Radiology departments need to X-ray people who can stand but cannot climb onto a table, and to take short angular sweeps for depth images. They want a twin-arm imaging robot: two six-axis arms standing on the floor, one aiming the X-ray tube and the other holding the detector. Staff work beside it, wipe it down daily, and must be able to free a patient when power fails. Cables must not snag people, and fingers must stay out of the drives.

The arm centres stand 2.2 m apart over existing floor ducts, on concrete that takes M16 anchors. Tools mount on an ISO 9409-1-80-6-M8 flange. The hospital's chosen tube weighs 18 kg and is fed by two 75 kV cables. Its collimator weighs 9 kg; the 650 × 430 mm detector with grid and exposure chamber weighs 10 kg. Drivers, controller and generator have their own cabinets.

The maker builds medical equipment. It has machining, sheet-metal, welding and paint shops, and regular suppliers of mouldings, extrusions, forgings, castings, formed plastics, printed parts, gears and electronics.

| Need | Target or limit |
|---|---|
| Volume | 60 systems a year |
| Accessories on each tool | 3 kg |
| Speed, first three / last three axes | 30 / 45 °/s |
| Motor supply | 230 V |
| Clear space between the tools | at least 700 mm |
| Height of a level beam | 700 to 1,300 mm |
| Sweep about the patient | ±20° |
| Fixed foot of each arm | at most 600 × 800 mm |
| Installed mass, with tools | at most 550 kg |
| Repeatability at the focus | ±0.5 mm |
| Power loss | arms hold; one person can swing them aside |
| Plastic covers | flame class V-0 |
| Build cost, without tools and cabinets | €80,000; cover tooling €100,000 |

---

**What the tube does to the arm**

The tube arm is the worst case. Tube and collimator weigh 27 kg. Their cradle, clamps and hood add about 8 kg and accessories 3 kg, so I design for 38 kg. The load sits about 190 mm beyond the tool flange.

With the arm straight out and the flange pointing forward, that load is 1.81 m from the shoulder: 38 × 9.81 × 1.81 = 675 N m. About 59 kg of links at 0.83 m adds 480 N m. The shoulder must therefore hold about 1,150 N m.

Half of the system's 461 kg on a foot of 235 mm radius rights only 530 N m, so the arms must be anchored. An arm at full reach tips its foot with about 1,300 N m at rest, and with about 2,100 N m when the shoulder stops at its 1,960 N m peak. On six anchors at 215 mm radius that pulls roughly 2 × 2,100 / (6 × 0.215) = 3.3 kN on the worst one. A brake stop at 2,783 N m would tip it with about 2,900 N m and pull 4.5 kN; the anchors must be chosen for that.

**Link lengths between patient and ceiling**

I put the flange axes 1,150 mm apart across the patient. The collimator's rails reach 328 mm ahead of one axis and the detector's face 33 mm ahead of the other, which leaves 789 mm for the patient.

The upper arm is 690 mm. The forearm runs 820 mm forward and 140 mm above the elbow. With the tools hanging, a 700 mm beam bends the tube arm's elbow to about 56°, inside its 65° limit. Shortening the upper arm by 100 mm would cost about 165 mm at the top of the range, where height is already scarce.

**Torque without a balancer**

A motor driving the 53:1 shoulder reducer directly would need 1,215 / (53 × 0.8) = 29 N m, and in line it would block the cable bore. A 22:66 spur pair brings the ratio to 159, sets the motor aside and lets a 9.6 N m motor do the work. That also saves a spring balancer.

Axes 1 to 3 use hollow cycloidal reducers. Axes 4 to 6 use lighter strain-wave units, two of them belt-driven.

| Axis | Needed, N m | Rated, N m | Brake at the joint, N m |
|---|---|---|---|
| 1 | acceleration only | 910 | 1,352 |
| 2 | 1,150 | 1,215 | 2,226 |
| 3 | 550 | 584 | 877 |
| 4 | 115 | 150 | 257 |
| 5 | 115 | 137 | 225 |
| 6 | 43 | 50 | 150 |

Axis 1 swings about 215 kg m². At 910 N m it reaches 30°/s in about 0.12 s. The motor then turns at 5 × 159 = 795 rpm. Reducer 4 sees about 390 N m of tilt, and 590 N m in a stop at half a g, against a rating of 849 N m.

**Stiff links that stay light**

Base, turret and shoulder bracket stay close to axis 1, where weight costs little torque, so they are ductile iron, which gives stiffness cheaply. The upper arm, elbow housing and wrist fork are A356 aluminium. An upper arm of about 13 kg would weigh 34 kg in iron and add some 70 N m at the shoulder, which uses up the remaining margin.

The upper arm stands to one side of the shoulder, so the load also twists it. I compared an open channel with a closed box of the same walls. Near mid-length the box has a torsion constant of about 14 × 10⁶ mm⁴, the channel about 0.16 × 10⁶. The end hubs narrow that difference, but the box still wins. It needs a core, with a window at each hub for the core print and the screwdriver.

The forearm is a 70 × 56 mm tube in 6061-T6. At its root, 360 N m over a section modulus of 19,900 mm³ gives 18 MPa, and 27 MPa in a stop at half a g. Even tripled at the flange's sharp corner, the 81 MPa stays under the alloy's fatigue strength of about 97 MPa. Bending is what matters, and it costs about 1 mm at the focus with the flange forward.

**Joints that go back where they were**

Two round dowels in two round holes would fight over the spacing between castings. Most located joints therefore have one pilot or round dowel to centre them and one diamond pin to clock them; the wrist fork has a spigot and a round dowel. The screws carry the torque by friction.

Ring encoders read the outputs of axes 1 to 3. With 0.12 mm taken off the teeth of each gear, the spur pair's play is 0.24 / 82.5 / 53 rad at the joint, or 0.1 mm at 1.8 m. Reamed mastering holes reset every axis after a motor change.

**Cables through the joints**

Cables outside the arm would be simple to replace, but ±165° at the base would leave loops beside the patient. The drive harness therefore runs through hollow joints, inside a sleeve of 54 mm bore on axes 1 and 2. Clamps or rubber inserts on both sides of axes 1 to 5 spread the twist over loose lengths.

The tools' own cables cross the elbow on the outside. The high-voltage pair then leaves the elbow again and hangs free to the tube, in loops of 1.46 m or more. That spares it the bends of the wrist, but the loops can still catch on people.

**Holding on, and letting go**

Every motor has a spring-applied brake. Only axis 1 cannot be turned by its load, so only its brake can be released by hand. A key switch in the rear box and a hold-to-run button work in series, from the cabinet or a battery. A release on the other axes could drop the tool.

A button fixed to the box would take two people, one to hold it and one to swing the arm. So it is hand-held, on a lead that plugs in beside the key switch, and is kept with the key. At full reach a tool ends 2.35 m ahead of axis 1, and the socket sits 0.41 m behind it; a 4 m lead covers these 2.76 m with slack.

The shoulder's 14 N m brake would put 2,226 N m on axis 1, whose reducer bears 1,960 N m at its peak. With no weight to hold, axis 1 has a brake of 8.5 N m, or 1,352 N m at the joint. At 80% gear efficiency a brake stop loads the reducer with 1,352 / 0.8 = 1,690 N m.

**Processes for 120 arms a year**

Sand casting needs only patterns and core boxes; draft and machining stock, mostly 3 mm, are part of each shape. Gears are hobbed from 42CrMo4. The sheet-steel brackets are laser-cut and bent.

Injection tools for covers up to 926 mm long would break the tooling limit. The large covers are vacuum formed from 3 mm ABS V0, mostly as halves that leave their plugs, then trimmed and painted. Posts, lap strips, grilles and the wrist cap are printed, because they are small and come in many shapes. Plain PA12 has no stated flame rating, so they are ordered in a PA12 rated V-0 at 2 mm, their thinnest wall. For the same reason the trim is cut from 4 mm ABS V0, not acrylic, and painted. The forearm uses one cover shape for both sides.

**Order of building and service**

1. Build and grease the geared joints on the bench.
2. Put floor plate and base on trestles, lower the column in, and drive axis 1's screws from below.
3. Fit the cover halves through which the hubs pass, then the upper arm, and the elbow with its forearm.
4. Draw in the harness and zero the axes.
5. Close the arm's covers, fit the tools, then put the hoods on the tube head.

The skirts come off sideways to reach the anchors. Removing the column later means lifting the arm off the floor; that is the price of a closed base.

**Check against the brief**

- **Volume:** the processes suit 60 systems a year.
- **Accessories, 3 kg:** to be tested. The calculated torque leaves only about 5% in hand at the shoulder and 6% at the elbow, and 10% more link mass would use up most of the shoulder's margin. The links must be weighed and the motor currents measured. The tilting moment on reducers 1 to 3 is still to be checked against their bearings' ratings.
- **Speed:** 30 and 45°/s, to be tested under load.
- **Supply:** met, 230 V.
- **Clear space:** met, 789 mm against at least 700 mm.
- **Beam height:** missed at the top. With hanging tools, axis 5 stops near 100°, which limits a centred beam to about 940 mm. Carried above the wrist, the tools would face away from the patient at mid-sweep, and axis 6 stops at 135°, short of the half turn that would bring them round. So the upper arm must be long enough to reach 1,300 mm with hanging tools; its length, the elbow's range and a stronger shoulder drive are to be worked out together.
- **Sweep:** met in joint angles at ±25° against ±20°, but only for beams up to about 940 mm. A full cone-beam orbit is not covered.
- **Foot:** met, 500 × 682 mm against 600 × 800 mm.
- **Mass:** 461 kg by estimate; to be weighed.
- **Repeatability:** to be tested. Forearm sag changes with pose, so the controller corrects the joint angles for it, from the pose and the tool's weight.
- **Power loss:** static holding met; the tightest brake, at the elbow, holds 877 / 550 = 1.6 times the torque needed. The one who pushes also holds the button, so release takes one person if one free hand can swing the arm; the hand force on axis 1 is to be tested. A brake stop could load reducer 2 with 2,226 / 0.8 = 2,783 N m, above its 1,960 N m peak, and reducer 3 with 877 / 0.8 = 1,096 N m, above its 1,030 N m peak, so both are to be tested too. A broken reducer would drop the arm, so unless their maker allows such brake stops, the shoulder needs a reducer that bears the full 2,783 N m, and the elbow a brake of at most 1,030 × 0.8 / 195 = 4.2 N m, which still holds 819 N m against the 550 N m needed.
- **Flame class:** not yet shown. I chose ABS V0 for formed covers and trim, and a PA12 rated V-0 at 2 mm for the printed pieces. The supplier's certificate must show that thickness before parts are ordered. Forming thins the 3 mm ABS, whose rating must hold at the thinnest formed wall. The detector's carbon-fibre face has no stated class and must be ordered in a V-0 laminate.
- **Cost:** not costed. Formed covers, sand castings, the shared forearm cover and small motors behind spur gears serve it. Suppliers' prices must be set against the €80,000, and against €100,000 for cover tooling, before release.
- **Daily wiping:** open. Seams and vents can let liquid in, and disinfectants can crack ABS. Painted samples must be tried with the hospital's agents, the seams sealed, and the vents shielded from drips.
- **Floor and flange:** the 2.2 m spacing, M16 holes and ISO 9409-1-80-6-M8 flange are drawn as asked. Cables go down through the open rear box of each foot; the hospital's floor plan must show that the ducts reach there and clear the anchors.

The free high-voltage loops miss the need that no cable can snag people, and finger access to the drives is to be tested. The tool cables outside the elbow and two grey loops under the tube's hood can catch too, and need covers. A spring retractor on the elbow must draw the high-voltage loops in along the forearm; its travel, added mass and pull on the wrist axes are to be worked out. Cable twist is estimated at up to about 170° a metre against the cable's 180°, so harness life is also to be tested.

The model that follows doesn't yet have the retractor, the cable covers, the seam seals and drip shields, the stronger shoulder drive, or the new upper arm and elbow range; the torques, anchor pull and mass above leave them out and must be calculated again. These changes, and the brake stops on axes 2 and 3, hold up its release. The hand-held release button and its lead aren't among its pieces either, and must be ordered with the arms.

design.py (build123d, millimetres) builds the pieces and their assembly, and ends with product, the parts list, where each made piece names the folder of its shop programs. Its other words: bodies: what moves as one, the first standing still; joins: how the copies of a body hold; joints: a tree, each at 0 in the pose drawn; couples: gears, screws, belts and cables; cables: drawn only; order: each copy with the way it comes from, and how far; show: about six seconds of the product at work; stands: false if it is held, hung or bolted down; mounted: what a wall, door or bench holds; yearly: how many are made in a year; spec: the ratings, loads, sizes and flows of such a product; drives: what moves each axis; tools: tool points with their payload. Part 1 of 5:

FILE: design.py
"""Twin-arm X-ray imaging robot: two six-axis floor arms, one with the detector and one with the tube.

Each piece is built in the frame of its link: x forward, y to the left, z up, with the upper arm upright and the forearm level.
"""

import functools
import math
from bisect import bisect
from collections import defaultdict, namedtuple
from contextlib import contextmanager
from itertools import accumulate, combinations

from build123d import *


# ---------------------------------------------------------------- axes and pose
BASE_X = 1100  # each base from the middle of the room
SHOULDER_X, SHOULDER_Z = 140, 480  # axis 2 from axis 1 and from the floor
UPPER_ARM = 690  # axis 2 to axis 3
FOREARM_Z, FOREARM = 140, 820  # axis 4 above axis 3, and the wrist centre ahead of it
FLANGE = 100  # wrist centre to tool flange
LINKS = ("base", "turret", "upper arm", "elbow", "forearm", "wrist", "flange")
AXES = ((0, 0, 1), (0, 1, 0), (0, 1, 0), (1, 0, 0), (0, 1, 0), (0, 0, -1))
BASES = {"detector": Pos(-BASE_X, 0, 0), "tube": Pos(BASE_X, 0, 0) * Rot(0, 0, 180)}
POSE = {"detector": (-14.5, -5.5, 2, 0, 93.5, -66), "tube": (-71, -14, 17, 0, 87, -93)}  # from upright, forearm level, flange forward


def link_frames(arm):
    """Where each link of an arm stands. The wrist's own frame has the flange pointing down."""
    q = POSE[arm]
    steps = (BASES[arm], Rot(0, 0, q[0]), Pos(SHOULDER_X, 0, SHOULDER_Z) * Rot(0, q[1], 0), Pos(0, 0, UPPER_ARM) * Rot(0, q[2], 0),
             Pos(FOREARM, 0, FOREARM_Z) * Rot(q[3], 0, 0), Rot(0, q[4] - 90, 0), Pos(0, 0, -FLANGE) * Rot(0, 0, -q[5]))
    return dict(zip(LINKS, accumulate(steps, lambda a, b: a * b)))


FRAMES = {arm: link_frames(arm) for arm in BASES}

# ---------------------------------------------------------------- the skin
WALL = 3  # covers
SEAM = 0.5  # each half stops this far from the parting
X, Y, Z, LEFT, RIGHT = (1, 0, 0), (0, 1, 0), (0, 0, 1), (0, 1, 0), (0, -1, 0)
# A skin is half a cover. rows: place along it, its two edges across, depth from the rim, fullness (2 is an ellipse).
# start, end: length and fullness of a round end, or None if it is open. carve: scoops and creases. net: sections and points on each.
Skin = namedtuple("Skin", "rows start end axes origin carve net")


@functools.cache
def smooth(rows):
    """A function of the first column that runs through the rows and never overshoots them."""
    xs = [r[0] for r in rows]
    rates = [[(v - u) / (b[0] - a[0]) for u, v in zip(a[1:], b[1:])] for a, b in zip(rows, rows[1:])]
    slopes = [rates[0], *([2 * p * q / (p + q) if p * q > 0 else 0 for p, q in zip(a, b)] for a, b in zip(rates, rates[1:])), rates[-1]]

    def at(x):
        k = min(max(bisect(xs, x) - 1, 0), len(xs) - 2)
        h = xs[k + 1] - xs[k]
        t = min(max((x - xs[k]) / h, 0), 1)
        return [(1 + 2 * t) * (1 - t) ** 2 * a + t * (1 - t) ** 2 * h * p + t * t * (3 - 2 * t) * b + t * t * (t - 1) * h * q
                for a, b, p, q in zip(rows[k][1:], rows[k + 1][1:], slopes[k], slopes[k + 1])]
    return at


def lesser(a, b, blend):
    """The lesser of two sizes, with the corner between them rounded."""
    return min(a, b) - max(blend - abs(a - b), 0) ** 3 / (6 * blend ** 2)


def ramp(value, width):
    """0 before an edge and 1 behind it, with a soft step of that width between."""
    t = min(max(value / width + 0.5, 0), 1)
    return t * t * (3 - 2 * t)


def spaced(line, count):
    """So many points at even steps along a line of points."""
    run = [0, *accumulate(math.dist(a, b) for a, b in zip(line, line[1:]))]
    spots = [(min(bisect(run, s := run[-1] * k / (count - 1)), len(run) - 1), s) for k in range(count)]
    return [tuple(u + (v - u) * (s - run[i - 1]) / (run[i] - run[i - 1]) for u, v in zip(line[i - 1], line[i])) for i, s in spots]


def faired(line):
    """The line with its tight turns eased; its ends stay."""
    return [line[0], *(tuple((a + 4 * b + c) / 6 for a, b, c in zip(*line[k - 1:k + 2])) for k in range(1, len(line) - 1)), line[-1]]


def section(skin, along):
    """The outline of a skin at one place, from rim to rim, as (along, across, depth)."""
    sizes, reach = smooth(skin.rows), min(20, (along - skin.rows[0][0]) / 2, (skin.rows[-1][0] - along) / 2)
    low, high, depth, n = (sum(v) / 7 for v in zip(*(sizes(along + reach * k / 2) for k in range(-3, 4))))
    into, m, line = 0, 2, []
    for end, way, tip in ((skin.start, 1, skin.rows[0][0]), (skin.end, -1, skin.rows[-1][0])):
        if end and way * (along - tip) < end[0]:
            into, m = 1 - way * (along - tip) / end[0], end[1]
    for k in range(241):
        turn = math.pi * k / 240
        rise = (1 - into ** n) * math.sin(turn) ** 2 if 0 < k < 240 else 0
        wide = math.copysign(max((1 - rise) ** (m / n) - into ** m, 0) ** (1 / m), math.cos(turn))
        line.append((along, (low + high - wide * (high - low)) / 2, depth * rise ** (1 / n)))
    line = spaced(line, 4 * skin.net[1])
    return [(a, b, skin.carve(a, b, d) if d > 0.01 else 0) for a, b, d in line] if skin.carve else line


@functools.cache
def skin_net(skin, inset=0):
    """Points on the skin, or on the face that lies inset under it. The rims flare a little, for draft."""
    first, last = skin.rows[0][0], skin.rows[-1][0]
    a, b = first + (skin.start[0] if skin.start else 0), last - (skin.end[0] if skin.end else 0)
    tip = lambda end: [end[0] * math.cos(math.radians(t)) ** (2 / end[1]) for t in range(4, 89, 2)] if end else []
    places = [*(a - s for s in tip(skin.start)), *(a + (b - a) * k / 200 for k in range(201)), *(b + s for s in tip(skin.end)[::-1])]
    fine = [spaced(section(skin, x), skin.net[1]) for x in places]
    net = [faired(spaced(row, skin.net[1])) for row in zip(*(faired(spaced(column, skin.net[0])) for column in zip(*fine)))]
    out = []
    for i, row in enumerate(net):
        out.append([])
        for j, point in enumerate(row):
            u = Vector(net[min(i + 1, len(net) - 1)][j]) - Vector(net[max(i - 1, 0)][j])
            v = Vector(row[min(j + 1, len(row) - 1)]) - Vector(row[max(j - 1, 0)])
            moved = Vector(point) + u.cross(v).normalized() * (1.2 * max(1 - point[2] / 40, 0) ** 2 - inset)
            out[i].append((moved.X, moved.Y, moved.Z if 0 < j < len(row) - 1 else -0.3 * bool(inset)))
    for k, end, place in ((0, skin.start, first - 0.3 * bool(inset)), (-1, skin.end, last + 0.3 * bool(inset))):
        place = sum(p[0] for p in out[k]) / len(out[k]) if end else place
        out[k] = [(place, *p[1:]) for p in out[k]]
    if not skin.end:  # one more section close to the blunt start keeps it fair
        out.insert(1, [tuple(0.9 * u + 0.1 * v for u, v in zip(a, b)) for a, b in zip(*out[:2])])
    return out


def lofted(skin, net):
    """The solid between a net of points and the planes of its rim and its ends."""
    along, across, deep = (Vector(v) for v in skin.axes)
    rows = [[Vector(skin.origin) + along * a + across * b + deep * d for a, b, d in row] for row in net]
    curves = [Edge.make_spline(row, parameters=list(range(len(row)))) for row in rows]
    body = Solid.make_loft([Wire([curve, Edge.make_line(row[-1], row[0])]) for curve, row in zip(curves, rows)])
    faces = body.faces().filter_by(GeomType.BSPLINE).sort_by(lambda f: f.position_at(0.5, 0.5).dot(deep))
    return Solid(Shell([faces[1], Face(faces[0].outer_wire()), *body.faces().filter_by(GeomType.PLANE)]))


@functools.cache
def skin_body(skin, inset=0):
    return lofted(skin, skin_net(skin, inset))


def skin_shell(skin):
    """Half a cover, of even thickness."""
    return skin_body(skin).cut(skin_body(skin, WALL))


SWEPT_FLAT = 91  # depth of the flat sides of dome and elbow cover, which the upper arm sweeps past
FLAT_OUTSIDE = SEAM + SWEPT_FLAT
FLAT_INSIDE = FLAT_OUTSIDE - WALL
DOME_LEDGE = ((-250, 402), (-170, 388), (-20, 362), (120, 338), (280, 334))  # height of the scoop's floor along x
DOME_CREASE = ((-180, 485), (-140, 438), (-75, 374), (0, 326), (50, 316), (110, 328), (200, 385), (260, 440))
ELBOW_STEPS = ((97, -258, 0.33), (47, -222, 0.38))  # height of each step on the left side, where it turns down at the back, and its slope there


def dome_scoop(z, x, depth):
    return lesser(depth, SWEPT_FLAT - lesser(0, 4 * (z - smooth(DOME_LEDGE)(x)[0]), 110), 40)


def dome_crease(z, x, depth):
    return depth - 7 * ramp(z - smooth(DOME_CREASE)(x)[0], 14) * ramp(x + 150, 140) * ramp(depth - 80, 140) * ramp(490 - z, 260)


def elbow_steps(x, z, depth):
    fade = ramp(120 - x, 170) * ramp(depth - 55, 90)
    for top, back, slope in ELBOW_STEPS:
        depth -= 5.5 * fade * ramp(-lesser(top - z, 0.9 * (x - back - slope * (z - top)), 50), 14)
    return depth


def elbow_flat(x, z, depth):
    return lesser(depth, SWEPT_FLAT, 22)


DOME_FOOT, DOME_TOP = 250, 642
DOME_ROWS = (  # z, back, front, left depth and fullness, right depth and fullness
    (DOME_FOOT, -243, 243, 244, 2, 244, 2), (360, -226, 256, 238, 2, 234, 2.3), (475, -192, 266, 226, 2, 221, 2.8), (DOME_TOP, -152, 244, 208, 2.3, 205, 2.8))
DOME_LEFT = Skin(tuple(r[:5] for r in DOME_ROWS), None, (170, 2.4), (Z, X, LEFT), (0, SEAM, 0), dome_crease, (72, 72))
DOME_RIGHT = Skin(tuple((*r[:3], *r[5:]) for r in DOME_ROWS), None, (170, 2.4), (Z, X, RIGHT), (0, -SEAM, 0), dome_scoop, (72, 72))
ARM_MIDDLE, ARM_DEPTH = -151, 54.5  # parting of the upper arm's cover, and the depth of each half
ARM_ROWS = tuple((z, back, front, ARM_DEPTH, 6) for z, back, front in
                 ((-134, -122, 134), (0, -122, 136), (100, -110, 146), (240, -90, 152), (400, -81, 141), (565, -88, 116), (690, -95, 97), (792, -95, 92)))
ARM_OUTER = Skin(ARM_ROWS, (132, 2), (98, 2), (Z, X, RIGHT), (0, ARM_MIDDLE - SEAM, 0), None, (100, 48))
ARM_INNER = Skin(ARM_ROWS, (132, 2), (98, 2), (Z, X, LEFT), (0, ARM_MIDDLE + SEAM, 0), None, (100, 48))
ROLL_SEAM, ROLL_R = 385, 90  # where the forearm's cover meets the elbow's, and their radius there
ELBOW_ROWS = (  # x, bottom, top, left depth and fullness, right depth and fullness
    (-336, -24, 50, 104, 3.6, 34, 2), (-290, -50, 116, 122, 3.4, 72, 2.1), (-245, -72, 182, 140, 3.3, 104, 2.4), (-200, -90, 234, 154, 3.2, 126, 2.8),
    (-70, -104, 242, 168, 3, 138, 3.4), (40, -97, 243, 160, 2.8, 138, 3.4), (110, -72, 242, 144, 2.65, 134, 3.3), (190, -22, 239, 122, 2.45, 122, 3),
    (285, 32, 234, 100, 2.2, 101, 2.3), (ROLL_SEAM - 1, FOREARM_Z - ROLL_R, FOREARM_Z + ROLL_R, ROLL_R, 2, ROLL_R, 2))
ELBOW_LEFT = Skin(tuple(r[:5] for r in ELBOW_ROWS), (26, 2.2), None, (X, Z, LEFT), (0, SEAM, 0), elbow_steps, (100, 76))
ELBOW_RIGHT = Skin(tuple((*r[:3], *r[5:]) for r in ELBOW_ROWS), (26, 2.2), None, (X, Z, RIGHT), (0, -SEAM, 0), elbow_flat, (84, 56))
FOREARM_ROWS = tuple((x, -half, half, depth, full) for x, half, depth, full in
                     ((ROLL_SEAM + 1 - FOREARM, ROLL_R, ROLL_R, 2), (-320, 87, 106, 2.8), (-200, 87, 121, 3.6), (0, 87, 123, 4.2), (88, 84, 123, 4.2)))
FOREARM_LEFT = Skin(FOREARM_ROWS, None, (60, 2.8), (X, Z, LEFT), (0, SEAM, 0), None, (60, 44))

# ---------------------------------------------------------------- features that many pieces share
PITCH = {3: 0.5, 4: 0.7, 5: 0.8, 6: 1, 8: 1.25, 10: 1.5, 12: 1.75}  # ISO 261 coarse threads
CLEAR = {3: 3.4, 4: 4.5, 5: 5.5, 6: 6.6, 8: 9, 10: 11, 12: 13.5, 16: 17.5}  # ISO 273 clearance holes
HEAD = {3: (5.5, 2.5), 4: (7, 3), 5: (8.5, 4), 6: (10, 5), 8: (13, 6), 10: (16, 8), 12: (18, 10)}  # ISO 4762 head and key
WASHER = {6: (6.4, 12, 1.6), 10: (10.5, 20, 2), 12: (13, 24, 2.5)}  # ISO 7089, 300 HV
# Mastering: each axis has two reamed holes that line up in the upright pose. A pin goes through both (axes 1, 2, 3, 5),
# or a gauge with two pins bridges them (axes 4, 6), while the encoders' zeros are stored. The pin of axis 1, 220 long, goes in from above with the dome's left half off
GAUGE, WRIST_GAUGE = 8, 4
STOCK, DRAFT, FILLET, ROOT = 3, 1.5, 3.5, 2.5  # machining stock, draft, and the castings' radii in hollows and at ribs
CLAMP_HOLE, CLAMP_SINK = 6.6, (14, 6)  # holes by which a casting is screwed to the mill's plate, and their counterbore
PLAY = 0.03  # comes off every pilot
UP, DOWN = (Align.CENTER, Align.CENTER, Align.MIN), (Align.CENTER, Align.CENTER, Align.MAX)
CUT = Mode.SUBTRACT
OVER = Rot(180, 0, 0)


def from_right(y):
    """The plane at y that looks to the right; its own x and y are the link's x and z."""
    return Plane.XZ.offset(-y)


def on(plane, spots, turn=Rot()):
    """Places at spots of a plane, each looking along the plane's normal, or against it if turned OVER."""
    base = plane if isinstance(plane, Location) else Location(plane)
    return [base * Pos(*spot) * turn for spot in spots]


def ring(d, count, start=None):
    """Spots on a bolt circle; they straddle x unless start says otherwise."""
    turns = [math.radians((180 / count if start is None else start) + 360 * k / count) for k in range(count)]
    return [(d / 2 * math.cos(t), d / 2 * math.sin(t)) for t in turns]


def polar(centre, radius, angle):
    return centre[0] + radius * math.cos(math.radians(angle)), centre[1] + radius * math.sin(math.radians(angle))


def half_section(corners):
    """The face that is revolved about z, from (radius, height) corners."""
    return Face(Wire.make_polygon([(r, 0, z) for r, z in corners]))


def outline(corners):
    """A face on XY through (x, y, radius) corners."""
    points, edges, ends = [Vector(c[0], c[1]) for c in corners], [], []
    for k, (*_, radius) in enumerate(corners):
        here = points[k]
        back, ahead = (points[k - 1] - here).normalized(), (points[(k + 1) % len(points)] - here).normalized()
        half = math.radians(back.get_angle(ahead)) / 2
        ends.append((here + back * radius / math.tan(half), here + ahead * radius / math.tan(half)))
        if radius:
            edges.append(Edge.make_three_point_arc(ends[-1][0], here + (back + ahead).normalized() * radius * (1 / math.sin(half) - 1), ends[-1][1]))
    edges += [Edge.make_line(a[1], b[0]) for a, b in zip(ends, ends[1:] + ends[:1]) if (a[1] - b[0]).length > 1e-6]
    face = Face(Wire(edges))
    return face if face.normal_at().Z > 0 else -face


def pad(x0, x1, y0, y1, radius):
    return outline([(x0, y0, radius), (x1, y0, radius), (x1, y1, radius), (x0, y1, radius)])


def disc(radius, x=0, y=0):
    return Pos(x, y) * Face(Wire.make_circle(radius))


def drafted(plane, face, ahead, behind=0, draft=DRAFT):
    """A face drawn from a plane along its normal and against it, narrowing both ways as a pattern must. An opening widens instead."""
    face = plane * face
    halves = [Solid.extrude_taper(f, f.normal_at() * far, draft) for f, far in ((face, ahead), (-face, behind)) if far]
    return halves[0].fuse(*halves[1:]) if len(halves) > 1 else halves[0]


def pocket(plane, face, ahead, behind=0):
    """A cast hollow, with draft and a rounded floor."""
    room = drafted(plane, face, ahead, behind)
    return room.fillet(FILLET, room.faces().sort_by(Axis(plane.origin, plane.z_dir))[-1 if ahead else 0].edges())


def inside_corners(body):
    """The edges at which two faces meet in a hollow corner."""
    sides = defaultdict(list)
    for face in body.faces():
        for edge in face.edges():
            sides[edge].append(face)
    normals = {edge: [face.normal_at(edge @ 0.5) for face in faces] for edge, faces in sides.items() if len(faces) == 2 and edge.length > 8}
    return [edge for edge, (a, b) in normals.items() if a.get_angle(b) > 25 and body.is_inside(edge @ 0.5 + (a - b).normalized() * 0.3)]


def block(x0, x1, y0, y1, z0, z1):
    return Solid.make_box(x1 - x0, y1 - y0, z1 - z0, Plane((x0, y0, z0)))


def cutter(corners):
    return Solid.revolve(half_section(corners), 360, Axis.Z)


def hole(d, depth, above=0):
    """A plain hole from z = 0 down."""
    return cutter([(0, above), (d / 2, above), (d / 2, -depth), (0, -depth)])


def tapped(d, depth):
    """A blind thread, with its core drilled three pitches deeper."""
    core, floor = round(d - PITCH[d], 1) / 2, -depth - 3 * PITCH[d]
    return cutter([(0, 0), (d / 2, 0), (d / 2, -depth), (core, -depth), (core, floor), (0, floor)])


def clamp_hole(depth):
    """A clamping hole with its head sunk under a face that is milled; the counterbore ends in the drill's point."""
    r, sink = CLAMP_SINK[0] / 2, CLAMP_SINK[1]
    return cutter([(0, 0), (r, 0), (r, -sink), (CLAMP_HOLE / 2, -sink - 0.6 * (r - CLAMP_HOLE / 2)), (CLAMP_HOLE / 2, -depth), (0, -depth)])


def seat(d, depth, lead=0.6):
    """An H7 bore with its lead-in."""
    return cutter([(0, 0), (d / 2 + lead, 0), (d / 2, -lead), (d / 2, -depth), (0, -depth)])


CORD, CORD_ROOM = 1.5, (2.1, 1.15)  # O-rings, and the width and depth of their room: 23 % squeezed, 73 % filled


def sealed_seat(d, depth):
    """An H7 bore, with the room for an O-ring round its mouth."""
    r, (wide, deep) = d / 2, CORD_ROOM
    return cutter([(0, 0), (r + wide, 0), (r + wide, -deep), (r + 0.3, -deep), (r, -deep - 0.3), (r, -depth), (0, -depth)])


def cut_at(places, tool):
    """Cuts a hole at each place, in the piece that is being built."""
    with Locations(*places):
        add(tool, mode=CUT)


# ---------------------------------------------------------------- bought units
# A reducer's flange seats on z = 0. Its output face looks up, and its hollow input shaft stands out below by its nose.
# Unit 40 is the hat type, with its crossed rollers on a circle of 133. Forearm, wrist and tube head put 390 N m on them with the arm level, and 590 in a stop at half a g.
Reducer = namedtuple("Reducer", "name ratio od flange pcd screw body depth face out out_pcd out_screw out_count pin pin_r bore hub nose hub_pcd hub_screw grams")
LARGE = Reducer("cycloidal reducer, hollow unit 222, 53 to 1, 890 N m at 15 rpm, 1960 N m peak, bore 65", 53, 222, 22, 202, 10, 182, 30, 40, 150, 118, 12, 8, 10, 59, 65, 92, 10, 78, 5, 15000)
MEDIUM = Reducer("cycloidal reducer, hollow unit 180, 65 to 1, 420 N m at 15 rpm, 1030 N m peak, bore 42", 65, 180, 12, 164, 8, 146, 24, 32, 116, 90, 10, 8, 8, 45, 42, 62, 9, 52, 4, 8000)
ROLL = Reducer("strain wave reducer, hollow unit 40, 100 to 1, 265 N m, tilting moment 849 N m, bore 46", 100, 170, 12, 158, 6, 144, 25, 33, 122, 104, 8, 8, 6, 52, 46, 64, 6, 55, 4, 5400)
WAVE = Reducer("strain wave reducer, short hollow unit 32, 100 to 1, 137 N m, tilting moment 313 N m, bore 36", 100, 142, 10, 130, 5, 116, 22, 28, 100, 86, 6, 8, 6, 43, 36, 54, 6, 45, 4, 3100)
SMALL = Reducer("strain wave reducer, keyed hollow unit 25, 100 to 1, 87 N m, 204 N m peak, tilting moment 156 N m", 100, 107, 8, 96, 5, 86, 22, 19, 70, 33, 5, 8, 5, 30, 28, 42, 4, 0, 0, 1500)
FLANGE_SCREWS, HUB_SCREWS = 8, 4
# A servo motor's flange seats on z = 0 and its shaft looks up. Brake, thermal protector and encoder are inside; they share an 8-pole M12 socket on +x, and the power has a socket of its own.
# Motor 6 has two flying leads in place of the sockets, and a hollow shaft with a liner that stands still.
Motor = namedtuple("Motor", "name side length flange pilot lip pcd screw shaft reach key socket signal plug grams liner", defaults=[0])
BASE_MOTOR = Motor("AC servo motor 1.5 kW 7.2 N m 230 V 8 A, 130 flange, 24 V brake 8.5 N m, shaft seal, thermal protector, absolute encoder", 130, 168, 12, 110, 5, 145, 8, 22, 55, 6, 120, 152, 23, 7500)
SHOULDER_MOTOR = BASE_MOTOR._replace(name="AC servo motor 2 kW 9.6 N m 230 V 11 A, 130 flange, 24 V brake 14 N m, shaft seal, thermal protector, absolute encoder", length=180, socket=125, signal=164, grams=8700)
ELBOW_MOTOR = Motor("AC servo motor 1 kW 3.8 N m 230 V 5 A, 80 flange, 24 V brake 4.5 N m, shaft seal, thermal protector, absolute encoder", 80, 150, 8, 70, 3, 90, 6, 19, 35, 6, 88, 116, 12, 3600)
WRIST_MOTOR = Motor("AC servo motor 400 W 1.27 N m 230 V 2.6 A, 60 flange, 24 V brake 1.5 N m, thermal protector, absolute encoder", 60, 120, 7, 50, 3, 70, 5, 14, 30, 5, 66, 92, 12, 1600)
FLANGE_MOTOR = Motor("hollow-shaft AC servo motor 200 W 0.64 N m 230 V 1.5 A, 60 flange, 24 V brake 1.5 N m, shaft seal, thermal protector, absolute encoder", 60, 95, 7, 50, 3, 70, 5, 28, 30, 6, 42, 28, 0, 1200, 16)
KEYWAY = {6: 2.8, 5: 2.3}  # DIN 6885 depth in the hub
SOCKET_BOSS, SIGNAL_PLUG, PLUG_LENGTH = 3, 12, {12: 24, 23: 44}  # by the plug's thread
SLEEVE_FLANGE = 4  # it lies sunk in the output face of a cycloidal reducer
FLANGE_WAY = 20  # the cable way through reducer 6, the tool flange and the detector's neck


def out_thread(r):
    return 1.5 * r.out_screw + 3


def out_pin(r):
    """Where a diamond pin stands in the output face; half of it goes into the link."""
    return Pos(0, r.pin_r, r.face)


def sleeve_seat(r):
    """Diameters of the O-ring, the bolt circle and the flange of the cable sleeve."""
    return r.bore + 11, r.bore + 24, r.bore + 32


def sleeve_screws(r):
    return on(Pos(0, 0, r.face), ring(sleeve_seat(r)[1], 4, 0))


def make_reducer_housing(r):
    inner, top = r.bore / 2 + 4.3, r.face - 5
    with BuildPart() as housing:
        revolve(half_section([(inner, -r.depth), (r.body / 2 - 1, -r.depth), (r.body / 2 - PLAY / 2, 1 - r.depth), (r.body / 2 - PLAY / 2, 0), (r.od / 2, 0), (r.od / 2, r.flange),
                              (r.body / 2 - PLAY / 2, r.flange), (r.body / 2 - PLAY / 2, top - 1), (r.body / 2 - 1, top), (r.out / 2 + 0.1, top), (r.out / 2 + 0.1, 2), (inner, 2)]), Axis.Z)
        cut_at(on(Pos(0, 0, r.flange), ring(r.pcd, FLANGE_SCREWS)), hole(CLEAR[r.screw], r.flange))
        if r in (LARGE, MEDIUM):  # one takes a diamond pin, the other the mastering pin
            cut_at(on(Pos(0, 0, r.flange), ring(r.pcd, 2)), hole(GAUGE, r.flange))
    return housing.part


def make_reducer_output(r):
    inner, outer = FLANGE_WAY / 2 if r is SMALL else r.bore / 2 + 4.1, (r.out - PLAY) / 2
    with BuildPart() as output:
        revolve(half_section([(inner, 2.1), (outer, 2.1), (outer, r.face - 0.5), (outer - 0.5, r.face), (inner, r.face)]), Axis.Z)
        cut_at(on(Pos(0, 0, r.face), ring(r.out_pcd, r.out_count)), hole(r.out_screw, out_thread(r)))
        cut_at([out_pin(r)], hole(r.pin, r.pin))
        if r in (LARGE, MEDIUM):
            (cord, _, rim), (wide, deep) = sleeve_seat(r), CORD_ROOM
            cut_at([Pos(0, 0, r.face)], seat(rim, SLEEVE_FLANGE, 0.3))
            cut_at([Pos(0, 0, r.face - SLEEVE_FLANGE)], cutter([(cord / 2, 0), (cord / 2 + wide, 0), (cord / 2 + wide, -deep), (cord / 2, -deep)]))
            cut_at(sleeve_screws(r), hole(4, SLEEVE_FLANGE + 8))
    return output.part


def make_reducer_input(r):
    end, hub, shaft, top = -r.depth - r.nose, (r.hub - PLAY) / 2, r.bore / 2 + 4, 1.5 if r is SMALL else r.face - 1 - SLEEVE_FLANGE * (r in (LARGE, MEDIUM))
    with BuildPart() as shaft_part:
        revolve(half_section([(r.bore / 2, end), (hub - 0.5, end), (hub, end + 0.5), (hub, -r.depth - 0.1), (shaft, -r.depth - 0.1), (shaft, top), (r.bore / 2, top)]), Axis.Z)
        if r.hub_pcd:
            cut_at(on(Pos(0, 0, end), ring(r.hub_pcd, HUB_SCREWS), OVER), hole(r.hub_screw, r.nose - 0.5))
        else:
            add(keyway(FLANGE_MOTOR, end, 30), mode=CUT)
    return shaft_part.part


def keyway(m, start, length):
    return block(0, m.shaft / 2 + KEYWAY[m.key], -m.key / 2, m.key / 2, start, start + length)


def motor_sockets(m):
    """Place and thread of the power socket and of the signal socket."""
    return [(Pos(m.side / 2 + SOCKET_BOSS, 0, -far) * Rot(0, 90, 0), thread) for far, thread in ((m.socket, m.plug), (m.signal, m.plug and SIGNAL_PLUG))]


def make_motor_case(m):
    cap, waist = m.side / 4, m.pcd - HEAD[m.screw][0] - 2
    with BuildPart() as case:
        with BuildSketch():
            RectangleRounded(m.side, m.side, m.side / 8)
        extrude(amount=-m.flange)
        with BuildSketch():  # the corners are cut away for the screws
            Rectangle(m.side, m.side)
            Rectangle(waist, waist, rotation=45, mode=Mode.INTERSECT)
        extrude(amount=cap - m.length)
        Cylinder(0.38 * m.side, m.length, align=DOWN)  # encoder cap
        chamfer(case.edges().sort_by(Axis.Z)[0], 3)
        Cylinder((m.pilot - PLAY) / 2, m.lip, align=UP)
        chamfer(case.edges().sort_by(Axis.Z)[-1], 0.5)
        for place, thread in motor_sockets(m):
            with Locations(place):
                Cylinder(thread / 2 + 4 if thread else 6, m.side / 4, align=DOWN)
        cut_at(on(Plane.XY, ring(m.pcd, 4)), hole(CLEAR[m.screw], m.flange))
        cut_at([Pos(0, 0, m.lip)], hole(m.shaft + 6.1, m.lip + 25.1))
        if m.liner:
            add(hole(m.liner + 2, m.length, m.reach))
            add(hole(m.liner, m.length, m.reach), mode=CUT)
        else:
            for place, thread in motor_sockets(m):
                cut_at([place], hole(thread, 8))
    return case.part


def make_motor_shaft(m):
    shoulder, r = m.lip + 1, (m.shaft - 0.01) / 2
    with BuildPart() as shaft:
        revolve(half_section([(0, -25), (m.shaft / 2 + 3, -25), (m.shaft / 2 + 3, shoulder), (r, shoulder), (r, m.reach - 0.6), (r - 0.6, m.reach), (0, m.reach)]), Axis.Z)
        add(block(0, m.shaft / 2 + KEYWAY[m.key] - 0.3, 0.01 - m.key / 2, m.key / 2 - 0.01, shoulder + 5, m.reach - 2))  # DIN 6885 key
        if m.liner:
            add(hole(m.liner + 3, 25, m.reach), mode=CUT)
    return shaft.part


def make_motor_plug(thread):
    r, length = thread / 2, PLUG_LENGTH[thread]
    with BuildPart() as plug:
        revolve(half_section([(0, -7), (r, -7), (r, 0), (r + 3, 0), (r + 3, 10), (r + 2, 11), (r + 2, length - 6), (r, length), (0, length)]), Axis.Z)
    return plug.part


def make_cap_screw(d, length):
    head, key = HEAD[d]
    with BuildPart() as screw:
        revolve(half_section([(0, -length), (d / 2, -length), (d / 2, 0), (head / 2, 0), (head / 2, 0.9 * d), (head / 2 - 0.1 * d, d), (0, d)]), Axis.Z)
        with BuildSketch(Plane.XY.offset(d)):
            RegularPolygon(key / 2, 6, major_radius=False)
        extrude(amount=-0.55 * d, mode=CUT)
    return screw.part


def make_button_screw(d, length):
    head, high, key = {4: (7.6, 2.2, 2.5), 5: (9.5, 2.75, 3), 6: (10.5, 3.3, 4)}[d]
    with BuildPart() as screw:
        revolve(half_section([(0, -length), (d / 2, -length), (d / 2, 0), (head / 2, 0), (head / 2, 0.15 * high), (0.45 * head, 0.4 * high), (0.22 * head, high), (0, high)]), Axis.Z)
        with BuildSketch(Plane.XY.offset(high)):
            RegularPolygon(key / 2, 6, major_radius=False)
        extrude(amount=-0.55 * high, mode=CUT)
    return screw.part


def countersink(d):
    """The head of an ISO 10642 screw, below z = 0."""
    return [(d / 2, -0.62 * d), (1.12 * d, 0), (0, 0)]


def make_countersunk_screw(d, length):
    with BuildPart() as screw:
        revolve(half_section([(0, -length), (d / 2, -length), *countersink(d)]), Axis.Z)
        with BuildSketch():
            RegularPolygon(d / 3, 6, major_radius=False)
        extrude(amount=-0.37 * d, mode=CUT)
    return screw.part


def make_nut(d):
    flats, high = {8: (13, 6.8)}[d]
    with BuildPart() as nut:
        with BuildSketch():
            RegularPolygon(flats / 2, 6, major_radius=False)
            Circle(d / 2, mode=CUT)
        extrude(amount=high)
    return nut.part


def make_set_screw(d, length):
    with BuildPart() as screw:
        revolve(half_section([(0, -length), (d / 2 - 0.6, -length), (d / 2, 0.6 - length), (d / 2, 0), (0, 0)]), Axis.Z)
        with BuildSketch():
            RegularPolygon(d / 4, 6, major_radius=False)
        extrude(amount=-2.3, mode=CUT)
    return screw.part


def make_dowel(d, length):
    with BuildPart() as pin:
        Cylinder(d / 2, length, align=UP)
        chamfer(pin.edges().filter_by(GeomType.CIRCLE), d / 10)
    return pin.part


# Where a pilot or a round dowel centres a piece, a diamond pin clocks it. By shank and length: the head's diameter, and the width of its two lands
DIAMONDS = {(5, 10): (4.95, 1), (6, 12): (5.95, 1), (6, 20): (5.97, 1), (8, 16): (7.95, 1.6), (8, 20): (7.97, 1.6), (10, 20): (9.95, 2.5), (10, 28): (9.9, 2.5)}
DIAMOND_FLANK, DIAMOND_SUNK = 30, 0.5  # slope of the flats, and how far under the joint's face the round shank ends


def make_diamond_pin(d, length):
    """Its lower half is pressed in. The head bears at +x and -x only, so the hole that takes it may stray along y."""
    head, land = DIAMONDS[d, length]
    slope = math.tan(math.radians(DIAMOND_FLANK))
    tip = (math.sqrt(head ** 2 - land ** 2) + land / slope) / 2
    with BuildPart() as pin:
        with BuildSketch():
            Circle(head / 2)
            Polygon((tip, 0), (0, tip * slope), (-tip, 0), (0, -tip * slope), mode=Mode.INTERSECT)
        extrude(amount=length)
        Cylinder(d / 2, length / 2 - DIAMOND_SUNK, align=UP)
        add(make_dowel(d, length), mode=Mode.INTERSECT)  # lead-ins
    return pin.part


def make_insert(d, length):
    with BuildPart() as insert:
        Cylinder((d + 1) / 2, length, align=DOWN)
        Hole(d / 2)
    return insert.part


def make_o_ring(bore):
    with BuildPart() as cord:
        Torus((bore + CORD) / 2, CORD / 2)
    return cord.part


def make_band(bore, d, high):
    """A washer, a sealing ring or a buffer."""
    with BuildPart() as band:
        Cylinder(d / 2, high, align=UP)
        Hole(bore / 2)
    return band.part


def make_washer(d):
    return make_band(*WASHER[d])


GREASE_NIPPLE_D = 6  # thread, major diameter
GREASE_NIPPLE_DEEP = 5.5  # length of the thread
GREASE_NIPPLE_AF = 7  # hexagon, across flats
GREASE_NIPPLE_BODY = 3  # height of the hexagon
GREASE_NIPPLE_ANGLE = 0  # the head's lean from the thread's axis
GREASE_NIPPLE_Z = 3  # height at which the head's axis leaves the thread's
GREASE_NIPPLE_OUT = 0  # along the head's axis to its foot
GREASE_NIPPLE_HEAD = 6.5  # diameter of the head's bead, which the coupler grips


def make_grease_nipple_nipple():
    lean = math.radians(GREASE_NIPPLE_ANGLE)
    along = (math.sin(lean), 0, math.cos(lean))
    with BuildPart() as nipple:
        Cylinder(GREASE_NIPPLE_D / 2, GREASE_NIPPLE_DEEP, align=(Align.CENTER, Align.CENTER, Align.MAX))
        chamfer(nipple.edges().group_by(Axis.Z)[0], 0.6)
        with BuildSketch():
            RegularPolygon(GREASE_NIPPLE_AF / 2, 6, major_radius=False, rotation=30)  # a flat faces +x
        extrude(amount=GREASE_NIPPLE_BODY)
        with BuildSketch(Plane(origin=(0, 0, GREASE_NIPPLE_Z), x_dir=(along[2], 0, -along[0]), z_dir=(0, -1, 0))):  # half the head
            f = GREASE_NIPPLE_OUT
            Polygon((0, 0), (3, 0), (3, f), (2.45, f + 1.4), (2.45, f + 2.8), (GREASE_NIPPLE_HEAD / 2, f + 3.8), (GREASE_NIPPLE_HEAD / 2, f + 4.9), (1.6, f + 7.5), (0, f + 7.5), align=None)
        revolve(axis=Axis((0, 0, GREASE_NIPPLE_Z), along))
        with Locations(Plane(origin=(0, 0, GREASE_NIPPLE_Z), x_dir=(along[2], 0, -along[0]), z_dir=along).offset(GREASE_NIPPLE_OUT + 7.5)):
            Cylinder(1, 1, mode=Mode.SUBTRACT)
            with Locations((0, 0, -0.9)):
                Sphere(0.9)  # the ball that closes it
        with Locations((0, 0, -GREASE_NIPPLE_DEEP)):
            Cylinder(1.25, GREASE_NIPPLE_DEEP + GREASE_NIPPLE_Z, align=(Align.CENTER, Align.CENTER, Align.MIN), mode=Mode.SUBTRACT)
    return nipple.part


RING_TERMINAL_BARE_HOLE = 5.3  # hole in the palm
RING_TERMINAL_BARE_B = 8.5  # palm width
RING_TERMINAL_BARE_T = 1.7  # palm thickness
RING_TERMINAL_BARE_L = 20  # length overall
RING_TERMINAL_BARE_TUBE = 4.8  # tube diameter
RING_TERMINAL_BARE_INNER = 3.1  # tube bore
RING_TERMINAL_BARE_BARREL = 7  # tube length for the crimp


def make_ring_terminal_bare_lug():
    end = RING_TERMINAL_BARE_L - RING_TERMINAL_BARE_B / 2
    with BuildPart() as lug:
        with BuildSketch():
            Circle(RING_TERMINAL_BARE_B / 2)
            with Locations((RING_TERMINAL_BARE_B / 4, 0)):
                Rectangle(RING_TERMINAL_BARE_B / 2 + 0.2, RING_TERMINAL_BARE_B)
            Circle(RING_TERMINAL_BARE_HOLE / 2, mode=Mode.SUBTRACT)
        extrude(amount=RING_TERMINAL_BARE_T)
        with BuildSketch(Plane.YZ.offset(RING_TERMINAL_BARE_B / 2)):  # the flat palm opens into the tube
            with Locations((0, RING_TERMINAL_BARE_T / 2)):
                RectangleRounded(RING_TERMINAL_BARE_B, RING_TERMINAL_BARE_T, 0.2 * RING_TERMINAL_BARE_T)
        with BuildSketch(Plane.YZ.offset(end - RING_TERMINAL_BARE_BARREL)):
            with Locations((0, RING_TERMINAL_BARE_TUBE / 2)):
                RectangleRounded(RING_TERMINAL_BARE_TUBE, RING_TERMINAL_BARE_TUBE, RING_TERMINAL_BARE_TUBE / 2 - 0.02)  # as good as round
        loft()
        with BuildSketch(Plane.YZ.offset(end - RING_TERMINAL_BARE_BARREL)):
            with Locations((0, RING_TERMINAL_BARE_TUBE / 2)):
                Circle(RING_TERMINAL_BARE_TUBE / 2)
        extrude(amount=RING_TERMINAL_BARE_BARREL)
        with BuildSketch(Plane.YZ.offset(end)):
            with Locations((0, RING_TERMINAL_BARE_TUBE / 2)):
                Circle(RING_TERMINAL_BARE_INNER / 2)
        extrude(amount=-RING_TERMINAL_BARE_BARREL, mode=Mode.SUBTRACT)
        with Locations((end - RING_TERMINAL_BARE_BARREL + 1.3, 0, RING_TERMINAL_BARE_TUBE)):
            Cylinder(0.8, RING_TERMINAL_BARE_TUBE, mode=Mode.SUBTRACT)  # to see that the wire is home
    return lug.part


SPRING_WASHER_OD = 9.2  # outer diameter, greatest
SPRING_WASHER_S = 1.2  # thickness, pressed flat
SPRING_WASHER_B = 1.8  # width of the section


def make_spring_washer_washer():
    with BuildPart() as washer:
        Cylinder(SPRING_WASHER_OD / 2, SPRING_WASHER_S, align=(Align.CENTER, Align.CENTER, Align.MIN))
        Cylinder(SPRING_WASHER_OD / 2 - SPRING_WASHER_B, 3 * SPRING_WASHER_S, mode=Mode.SUBTRACT)
        with Locations(Location((SPRING_WASHER_OD / 2, 0, SPRING_WASHER_S / 2), (30, 0, 0))):  # the slanting split
            Box(SPRING_WASHER_OD / 2, 0.12 * SPRING_WASHER_B + 0.1, 4 * SPRING_WASHER_S, mode=Mode.SUBTRACT)
    return washer.part


TERMINAL_END = (RING_TERMINAL_BARE_L - RING_TERMINAL_BARE_B / 2, 0, RING_TERMINAL_BARE_TUBE / 2)  # where its wire leaves
# Cable clamps and guides: a hinged ring, which opens along x, on an M6 post. Bore, height of the ring's middle, and length of the stud.
# A screw across the lugs draws the ring shut. A harness clamp's lining is a little smaller than the least circle round its leads; the detector arm has the slim ones.
CLAMPS = {"Base clamp": (37, 40, 4.5), "Turret clamp": (37, 55, 9), "Shoulder clamp": (31, 60, 9), "Arm clamp": (31, 40, 9),
          "Slim base clamp": (33, 40, 4.5), "Slim turret clamp": (33, 55, 9), "Slim shoulder clamp": (26, 60, 9), "Slim arm clamp": (26, 40, 9),
          "Elbow clamp": (24, 64, 9), "Cable guide": (48, 55, 9), "Pair clamp": (36, 40, 9), "Wrap clamp": (18, 40, 4.5), "Lead clamp": (8, 40, 9)}


def make_cable_clamp(bore, reach, stud):
    lugs = reach + bore / 2 + 5.5
    with BuildPart() as clamp:
        with BuildSketch():
            RegularPolygon(5, 6, major_radius=False)
        extrude(amount=reach - bore / 2 - 1)
        Cylinder(3, stud, align=DOWN)
        with BuildSketch(Plane.YZ):
            with Locations((0, lugs - 0.5)):
                Rectangle(4, 8)
            with Locations((0, reach)):
                Circle(bore / 2 + 2.5)
                Circle(bore / 2, mode=CUT)
        extrude(amount=7.5, both=True)
        with Locations((0, 0, lugs)):  # head and nut of the closing screw
            Cylinder(2.75, 10, rotation=(90, 0, 0))
    return clamp.part


INSERT_SQUEEZE = 0.4  # a slit rubber insert is that much larger than its bore, and so closes on its leads


def make_cable_insert(bore, thick, leads):
    with BuildPart() as insert:
        Cylinder((bore + INSERT_SQUEEZE) / 2, thick, align=DOWN)
        chamfer(insert.edges().sort_by(Axis.Z)[0], 0.6)
        for d, spot in leads.values():
            cut_at([Pos(*spot)], hole(d, thick))
    return insert.part


def make_standoff(d, flats, length, stud):
    with BuildPart() as standoff:
        with BuildSketch():
            RegularPolygon(flats / 2, 6, major_radius=False)
        extrude(amount=length)
        Cylinder(d / 2, stud, align=DOWN)
        cut_at([Pos(0, 0, length)], hole(d, 2 * d))
    return standoff.part


def make_grommet(d, bore, panel):
    """It grips a panel that lies from z = -panel to 0; without a bore it is a plug."""
    r, rim = d / 2 - 0.3, d / 2 + min(d / 10, 2.5)
    with BuildPart() as grommet:
        revolve(half_section([(bore / 2, 2), (rim - 1, 2), (rim, 0.1), (r, 0.1), (r, -panel - 0.1), (rim, -panel - 0.1), (rim - 1, -panel - 2), (bore / 2, -panel - 2)]), Axis.Z)
    return grommet.part


SOCKET_THREAD, BUTTON_THREAD, PANEL = 32, 16, 3  # panel parts, held by their own nuts in sheet of that thickness


SOCKET_DEEP = {"Tool socket": 22, "Anode socket": 75, "Cathode socket": 75}  # behind the panel's face
ANGLED_PLUG = (56, 48)  # from the panel to the axis of its cable, and along that to the end of its sleeve


def make_panel_socket(deep):
    """It goes in from behind with its cable on, and its nut is in front, so that no plug has to pass the panel."""
    with BuildPart() as socket:
        r, face, back = SOCKET_THREAD / 2, -BRACKET_THICK, -BRACKET_THICK - 3
        revolve(half_section([(0, -deep), (r - 3, -deep), (r - 3, back), (r + 4, back), (r + 4, face), (r, face), (r, 18), (r - 2, 18), (r - 2, 8), (0, 8)]), Axis.Z)
        add(block(-1.5, 1.5, r - 4, r - 1, 8, 17))  # key
    return socket.part


def make_angled_plug():
    """The end of a cable from the cabinets, on its socket; the cable leaves along -x."""
    r, (out, sleeve) = SOCKET_THREAD / 2, ANGLED_PLUG
    with BuildPart() as plug:
        revolve(half_section([(0, 18), (r, 18), (r, 6), (r + 3, 6), (r + 3, 28), (r, 30), (r, out + 10), (r - 5, out + 15), (0, out + 15)]), Axis.Z)
        with Locations(Pos(0, 0, out) * Rot(0, -90, 0)):
            Cone(12, 7, sleeve, align=UP)
    return plug.part


# Heavy-duty rectangular connector, size 24B of EN 175301-801: cut-out, screws, and how far the modules reach behind the panel's face.
DRIVE_CUTOUT, DRIVE_SCREWS, DRIVE_DEEP = (112, 35), [(x, y) for x in (-65, 65) for y in (-16, 16)], 16
DRIVE_LEVERS = 57  # width over the two locking levers, which swing out past its ends


def drive_lever():
    """A stirrup on its pivot, latched; it is drawn in one with the housing."""
    with BuildPart() as lever:
        extrude(Plane.XZ * outline([(28, 7, 6), (48, 7, 6), (78, 27, 3), (78, 36, 3), (50, 36, 4), (44, 45, 4), (28, 45, 6)]), DRIVE_LEVERS / 2, both=True)
        add(block(0, 71, -22, 22, 0, 50), mode=CUT)
        add(block(71, 80, -22, 22, 0, 28), mode=CUT)
        with Locations((38, 0, 15)):
            Cylinder(4, DRIVE_LEVERS - 2, rotation=(90, 0, 0))
    return lever.part


def make_drive_socket():
    lever = drive_lever()
    with BuildPart() as socket:
        extrude(pad(-70, 70, -21.5, 21.5, 4), 4)
        extrude(pad(-60, 60, -21.5, 21.5, 6), 27)
        with PolarLocations(0, 2):
            add(lever)
        Box(DRIVE_CUTOUT[0] - 8, DRIVE_CUTOUT[1] - 1, DRIVE_DEEP, align=DOWN)
        cut_at(on(Pos(0, 0, 4), DRIVE_SCREWS), hole(CLEAR[4], 4))
    return socket.part


def make_drive_plug():
    """The hood, with its gland toward -x; the pins on which the levers catch are left out."""
    with BuildPart() as plug:
        extrude(Plane.XY.offset(27) * pad(-60, 60, -21.5, 21.5, 6), 56)
        fillet(plug.edges().group_by(Axis.Z)[-1], 5)
        with Locations(Pos(-60, 0, 56) * Rot(0, -90, 0)):
            Cylinder(17, 24, align=UP)
    return plug.part


def make_straight_plug(thread, inside, d, length, tail):
    """It screws into z = 0, and ends in a sleeve round its cable."""
    with BuildPart() as plug:
        revolve(half_section([(0, -inside), (thread / 2, -inside), (thread / 2, 0), (d / 2, 0), (d / 2, 10), (0.4 * d, 11), (tail / 2, length), (0, length)]), Axis.Z)
    return plug.part


def make_push_button():
    with BuildPart() as button:
        r = BUTTON_THREAD / 2
        revolve(half_section([(0, -10), (r, -10), (r, 0), (r + 4, 0), (r + 4, 2), (r + 2, 3), (r + 2, 5), (0, 6)]), Axis.Z)
    return button.part


def make_release_socket():
    """With its cap on; the hand-held release button plugs in here."""
    with BuildPart() as socket:
        r = BUTTON_THREAD / 2
        revolve(half_section([(0, -10), (r, -10), (r, 0), (r + 4, 0), (r + 4, 2), (r + 2, 2), (r + 2, 10), (r + 1, 11), (0, 11)]), Axis.Z)
    return socket.part


KEY_SWITCH_DEEP = 30


def make_key_switch():
    with BuildPart() as switch:
        r = BUTTON_THREAD / 2
        revolve(half_section([(0, -KEY_SWITCH_DEEP), (r - 1, -KEY_SWITCH_DEEP), (r - 1, -10), (r, -10), (r, 0), (r + 4, 0), (r + 4, 2), (r + 2, 4), (0, 4)]), Axis.Z)
        add(block(-4, 4, -1, 1, -4, 4), mode=CUT)  # keyhole
    return switch.part


def make_panel_nut(d):
    with BuildPart() as nut:
        with BuildSketch(Plane.XY.offset(-PANEL)):
            RegularPolygon(d / 2 + 2.5, 6, major_radius=False)
            Circle(d / 2, mode=CUT)
        extrude(amount=-4)
    return nut.part


COUPLING_EARS, COUPLING_FOOT, COUPLING_HIGH = ((-21, 0), (21, 0)), 4, 20
COUPLING_ENDS = [Pos(side * 15, 0, COUPLING_HIGH) * Rot(0, side * 90, 0) for side in (-1, 1)]


def make_cable_coupling():
    with BuildPart() as coupling:
        extrude(pad(-26, 26, -8, 8, 4), COUPLING_FOOT)
        extrude(Plane.YZ * outline([(-9, 0, 0), (9, 0, 0), (9, COUPLING_HIGH + 9, 8), (-9, COUPLING_HIGH + 9, 8)]), 15, both=True)
        cut_at(COUPLING_ENDS, hole(12, 8))
        cut_at(on(Pos(0, 0, COUPLING_FOOT), COUPLING_EARS), hole(CLEAR[5], COUPLING_FOOT))
    return coupling.part


# ---------------------------------------------------------------- axes 1 to 3: a spur pair drives a hollow cycloidal reducer
# In the reducer's frame, with the motor toward +x: the gear room reaches down to ledge, the well in its middle down to floor, and the motor stands on back.
# The motor's screws end blind in the ledge, with 3 mm of metal or more under the drill's point; thread is their tapped depth.
# shaft_room takes the longest shaft that motors of the frame have (58 and 40); gauge is the side of the mastering hole.
Gearing = namedtuple("Gearing", "reducer motor module width ledge well floor back thread sleeve sleeve_bore seal seal_width pinion_hub shaft_room gauge")

BIG = Gearing(LARGE, BASE_MOTOR, 2.5, 16, 50, 134, 60, 74, 15, 60, 54, 75, 8, 38, 61, -1)
MID = Gearing(MEDIUM, ELBOW_MOTOR, 2, 12, 40, 110, 49, 61, 14, 40, 36, 52, 7, 32, 43, 1)
PINION_TEETH, WHEEL_TEETH, BACKLASH = 22, 66, 0.12
RECESS, WHEEL_GAP, SET_SCREW_Z = 3, 2, 5  # a flange's pilot, the gap between a wheel and its reducer, and the set screw's place in a hub
ENCODER_RIM, ENCODER_WIDE, ENCODER_HUB, READER_HIGH = 8, 8, 8, 10
LIP_PRESS, SEAL_PRESS = 0.4, 0.12  # a shaft seal is drawn that far into its shaft and its bore


def centres(g):
    return g.module * (PINION_TEETH + WHEEL_TEETH) / 2


def pinion_room(g):
    return g.module * (PINION_TEETH + 2) + 4


def housing_pin(g):
    return Pos(0, -g.gauge * g.reducer.pcd / 2)


def gear_outline(module, teeth):
    """Involute teeth of 20 degrees, one of them on +x."""
    pitch, tip, root = module * teeth / 2, module * (teeth / 2 + 1), module * (teeth / 2 - 1.25)
    base, step = pitch * math.cos(math.radians(20)), 360 / teeth
    involute = lambda r: math.degrees(math.sqrt(max(r * r / base ** 2 - 1, 0)) - math.acos(min(base / r, 1)))
    half = lambda r: step / 4 - math.degrees(BACKLASH / 2 / pitch) + involute(pitch) - involute(r)
    low, edges = root + 0.27 * module, []
    for k in range(teeth):
        at = lambda r, side, n=k: polar((0, 0), r, n * step + side * half(r))
        edges += [Edge.make_three_point_arc(at(low, -1), at(pitch, -1), at(tip, -1)), Edge.make_line(at(tip, -1), at(tip, 1)),
                  Edge.make_three_point_arc(at(tip, 1), at(pitch, 1), at(low, 1)),
                  Edge.make_three_point_arc(at(low, 1), polar((0, 0), root, (k + 0.5) * step), at(low, -1, k + 1))]
    return Face(Wire(edges))


def wheel_section(g):
    """The turned blank; z = 0 bears on the reducer's input, and the rim reaches forward over its nose."""
    r, tip, back = g.reducer, g.module * (WHEEL_TEETH / 2 + 1), wheel_back(g)
    front = back + g.width
    return [(r.bore / 2, 0), (r.bore / 2, back), (tip, back), (tip, front), (r.hub / 2 + 0.5, front), (r.hub / 2, front - 0.5), (r.hub / 2, 0)]


def wheel_back(g):
    return g.reducer.nose - WHEEL_GAP - g.width


def hub_length(g):
    """Of the pinion, whose teeth stand 1 past the wheel's on each side."""
    return g.back - g.reducer.depth - WHEEL_GAP - g.width - 1 - (g.motor.lip + 1)


def gear_wheel(g):
    r = g.reducer
    with BuildPart() as wheel:
        revolve(half_section(wheel_section(g)), Axis.Z)
        extrude(gear_outline(g.module, WHEEL_TEETH), g.width, both=True, mode=Mode.INTERSECT)
        cut_at(on(Plane.XY, ring(r.hub_pcd, HUB_SCREWS)), hole(CLEAR[r.hub_screw], g.width))
    return wheel.part


def make_large_wheel():
    return gear_wheel(BIG)


def make_medium_wheel():
    return gear_wheel(MID)


def pinion_section(g):
    """The turned blank; z = 0 bears on the shoulder of the motor's shaft."""
    bore, hub, tip, low = g.motor.shaft / 2, g.pinion_hub / 2, g.module * (PINION_TEETH / 2 + 1), hub_length(g)
    top = low + g.width + 2
    return [(bore + 0.5, 0), (hub - 0.5, 0), (hub, 0.5), (hub, low), (tip, low), (tip, top), (bore, top), (bore, 0.5)]


def set_screw_place(m):
    return Pos(0, m.shaft / 2 + 6, SET_SCREW_Z) * Rot(-90, 0, 0)


def pinion(g):
    with BuildPart() as gear:
        revolve(half_section(pinion_section(g)), Axis.Z)
        extrude(gear_outline(g.module, PINION_TEETH), 50, mode=Mode.INTERSECT)
        add(keyway(g.motor, 0, 50), mode=CUT)
        cut_at([set_screw_place(g.motor)], hole(5, 8, 4))
    return gear.part


def make_large_pinion():
    return pinion(BIG)


def make_medium_pinion():
    return pinion(MID)


def sleeve_section(g):
    inner, outer, rim = g.sleeve_bore / 2, (g.sleeve - 2 * PLAY) / 2, (sleeve_seat(g.reducer)[2] - 3 * PLAY) / 2
    top, end = g.reducer.face, -g.back - ENCODER_WIDE - ENCODER_HUB - 3
    return [(inner, end + 1), (inner + 0.8, end), (outer - 0.7, end), (outer, end + 2), (outer, top - SLEEVE_FLANGE), (rim, top - SLEEVE_FLANGE), (rim, top), (inner + 2, top), (inner, top - 2)]


def cable_sleeve(g):
    """It turns with the output, keeps the grease from the cables, and carries the encoder's ring."""
    with BuildPart() as sleeve:
        revolve(half_section(sleeve_section(g)), Axis.Z)
        cut_at(sleeve_screws(g.reducer), hole(CLEAR[4], SLEEVE_FLANGE))
    return sleeve.part


def make_large_sleeve():
    return cable_sleeve(BIG)


def make_medium_sleeve():
    return cable_sleeve(MID)


def make_shaft_seal(g):
    r, outer, w = g.sleeve / 2, g.seal / 2 + SEAL_PRESS, g.seal_width
    with BuildPart() as seal:
        revolve(half_section([(r + 1.5, 0), (outer, 0), (outer, w - 0.6), (outer - 0.5, w), (outer - 2, w), (outer - 2, 2), (r + 2.5, 2), (r + 2.5, w - 0.5), (r + 1.5, w - 0.5), (r - LIP_PRESS, 0.72 * w), (r + 1.5, 2)]), Axis.Z)
    return seal.part


def encoder_screws(g):
    return [Rot(0, 0, angle) * Pos(g.sleeve / 2 - PLAY + 6, 0, ENCODER_WIDE + ENCODER_HUB / 2) * Rot(0, 90, 0) for angle in (0, 90)]


def make_encoder_ring(g):
    with BuildPart() as band:
        Cylinder(g.sleeve / 2 + ENCODER_RIM, ENCODER_WIDE, align=UP)
        Cylinder(g.sleeve / 2 + 6, ENCODER_WIDE + ENCODER_HUB, align=UP)
        Hole(g.sleeve / 2)
        cut_at(encoder_screws(g), hole(4, 7, 1))
    return band.part


def grease_ports(g):
    """Inlet and outlet, on the back of the gear room."""
    return [(-0.4 * g.sleeve, side * 0.38 * g.well) for side in (1, -1)]


def reader_screws(g):
    return [(-g.sleeve / 2 - ENCODER_RIM - 13, y) for y in (-10, 10)]


def make_encoder_reader(g):
    face = -g.sleeve / 2 - ENCODER_RIM - 0.3
    with BuildPart() as reader:
        extrude(pad(face - 18, face, -15, 15, 2), READER_HIGH)
        cut_at(on(Pos(0, 0, READER_HIGH), reader_screws(g)), hole(CLEAR[3], READER_HIGH))
    return reader.part


def gear_cup(g, lobe):
    """As cast, in the reducer's frame: the cup round the gear room, the motor's lobe of that thickness, and the pinion's boss."""
    parting, half = Plane.XY.offset(-g.back), g.motor.side / 2 + 4
    with BuildPart() as cup:
        add(drafted(parting, disc(g.reducer.od / 2 + 3), g.back + STOCK, STOCK))
        add(drafted(parting, pad(centres(g) - half, centres(g) + half, -half, half, 14), lobe, STOCK))
        add(drafted(parting, disc(pinion_room(g) / 2 + 10, centres(g)), g.shaft_room + 8))
    return cup.part


def gear_room_as_cast(g):
    mouth = Plane.XY.offset(STOCK)
    return pocket(mouth, disc(g.reducer.body / 2 - STOCK), 0, g.ledge).fuse(pocket(mouth, disc(g.well / 2 - STOCK), 0, g.floor))


def machine_gear_room(g, frame):
    """Seats and threads for reducer, seals, encoder, motor and grease, in the casting that is being built."""
    r, m = g.reducer, g.motor
    back = frame * Pos(0, 0, -g.back)
    motor = back * Pos(centres(g), 0)
    cut_at([frame], hole(r.od + 6, 0, 40))
    cut_at([frame], sealed_seat(r.body, g.ledge))
    cut_at([frame], hole(g.well, g.floor))
    cut_at(on(frame, ring(r.pcd, FLANGE_SCREWS)), tapped(r.screw, 20))
    cut_at([frame * housing_pin(g)], hole(GAUGE, GAUGE + 1))
    cut_at([back * OVER], seat(g.seal, g.seal_width))
    cut_at([back * OVER], hole(g.sleeve + 4, 20))
    cut_at([motor * OVER], sealed_seat(m.pilot, m.lip + 0.5))
    cut_at([motor * OVER], hole(pinion_room(g), g.shaft_room))
    cut_at(on(motor, ring(m.pcd, 4), OVER), tapped(m.screw, g.thread))
    cut_at(on(back, reader_screws(g), OVER), tapped(3, 8))
    cut_at(on(back, grease_ports(g), OVER), hole(6, g.back - g.floor))


HUB_PILOT, HUB_THICK, HUB_ROOM = 4, 20, 5  # where a link sits on a cycloidal reducer's output


def hub_seat(r):
    """Diameter of the face on which the washers of a hub's screws lie."""
    return r.out_pcd + WASHER[r.out_screw][1] + 3


def machine_hub(g, frame):
    """Pilot, room for the sleeve's screws, cable way, dowel hole and screw holes of the link that a reducer's output carries."""
    r = g.reducer
    face = frame * Pos(0, 0, r.face)
    cut_at([face * Pos(0, 0, -HUB_PILOT) * OVER], hole(r.out + 40, 0, 10))
    cut_at([face * Pos(0, 0, -HUB_PILOT) * OVER], seat(r.out, HUB_PILOT))
    cut_at([face * OVER], hole(sleeve_seat(r)[2] + 2, HUB_ROOM))
    cut_at([face * Pos(0, 0, HUB_THICK)], seat(g.sleeve, HUB_THICK, 1.2))
    cut_at(on(face, ring(r.out_pcd, r.out_count), OVER), hole(CLEAR[r.out_screw], HUB_THICK))
    cut_at([frame * out_pin(r) * OVER], hole(r.pin, HUB_THICK))
    cut_at([face * Pos(0, 0, HUB_THICK)], hole(hub_seat(r), 0, 12))


# Each reducer's frame in the link that holds its housing, and in the link on its output.
SEAT_1, SEAT_2, SEAT_3, SEAT_4, SEAT_5, SEAT_6 = 160, -53, -61, 253, 77, -69
MOTOR_2_ANGLE, MOTOR_3_ANGLE, MOTOR_4_ANGLE = 210, 150, -50  # where each motor stands round its axis
HOUSING_1 = OUTPUT_1 = Pos(0, 0, SEAT_1) * Rot(0, 180, 0)
HOUSING_2 = Location(from_right(SEAT_2)) * Pos(SHOULDER_X, SHOULDER_Z) * Rot(0, 0, MOTOR_2_ANGLE)
OUTPUT_2 = Location(from_right(SEAT_2))
HOUSING_3 = Location(from_right(SEAT_3)) * Rot(0, 0, MOTOR_3_ANGLE)
OUTPUT_3 = Location(from_right(SEAT_3)) * Pos(0, UPPER_ARM)
HOUSING_4 = Location(Plane.YZ) * Pos(0, FOREARM_Z, SEAT_4)
OUTPUT_4, OUTPUT_4_TURN = Location(Plane.YZ) * Pos(0, 0, SEAT_4 - FOREARM), Rot(0, 0, 22.5)
HOUSING_5 = OUTPUT_5 = Location(from_right(SEAT_5))
HOUSING_6 = Pos(0, 0, SEAT_6) * OVER
OUTPUT_6 = Pos(0, 0, FLANGE + SEAT_6) * OVER

# ---------------------------------------------------------------- floor plate and base
PLATE_D, PLATE_THICK, PLATE_OPENING = 470, 25, 170  # the screws of axis 1 are driven through the opening
# M16 floor anchors, each in line with a foot screw and clear of the connector bracket. A bay in the foot takes washer and socket; the skirt comes off sideways.
ANCHORS, ANCHOR_BAY = ring(430, 6), 25
FOOT_SCREWS, FOOT_DOWELS = ring(344, 6), ring(344, 2, 120)
SKIRT_SCREW_Z, SKIRT_SCREWS = 13, (15, 75, 135)  # height, and angles to each side round the plate
FOOT_D, FOOT_TOP = 400, 45
BASE_TOP = SEAT_1 - LARGE.face + HUB_PILOT
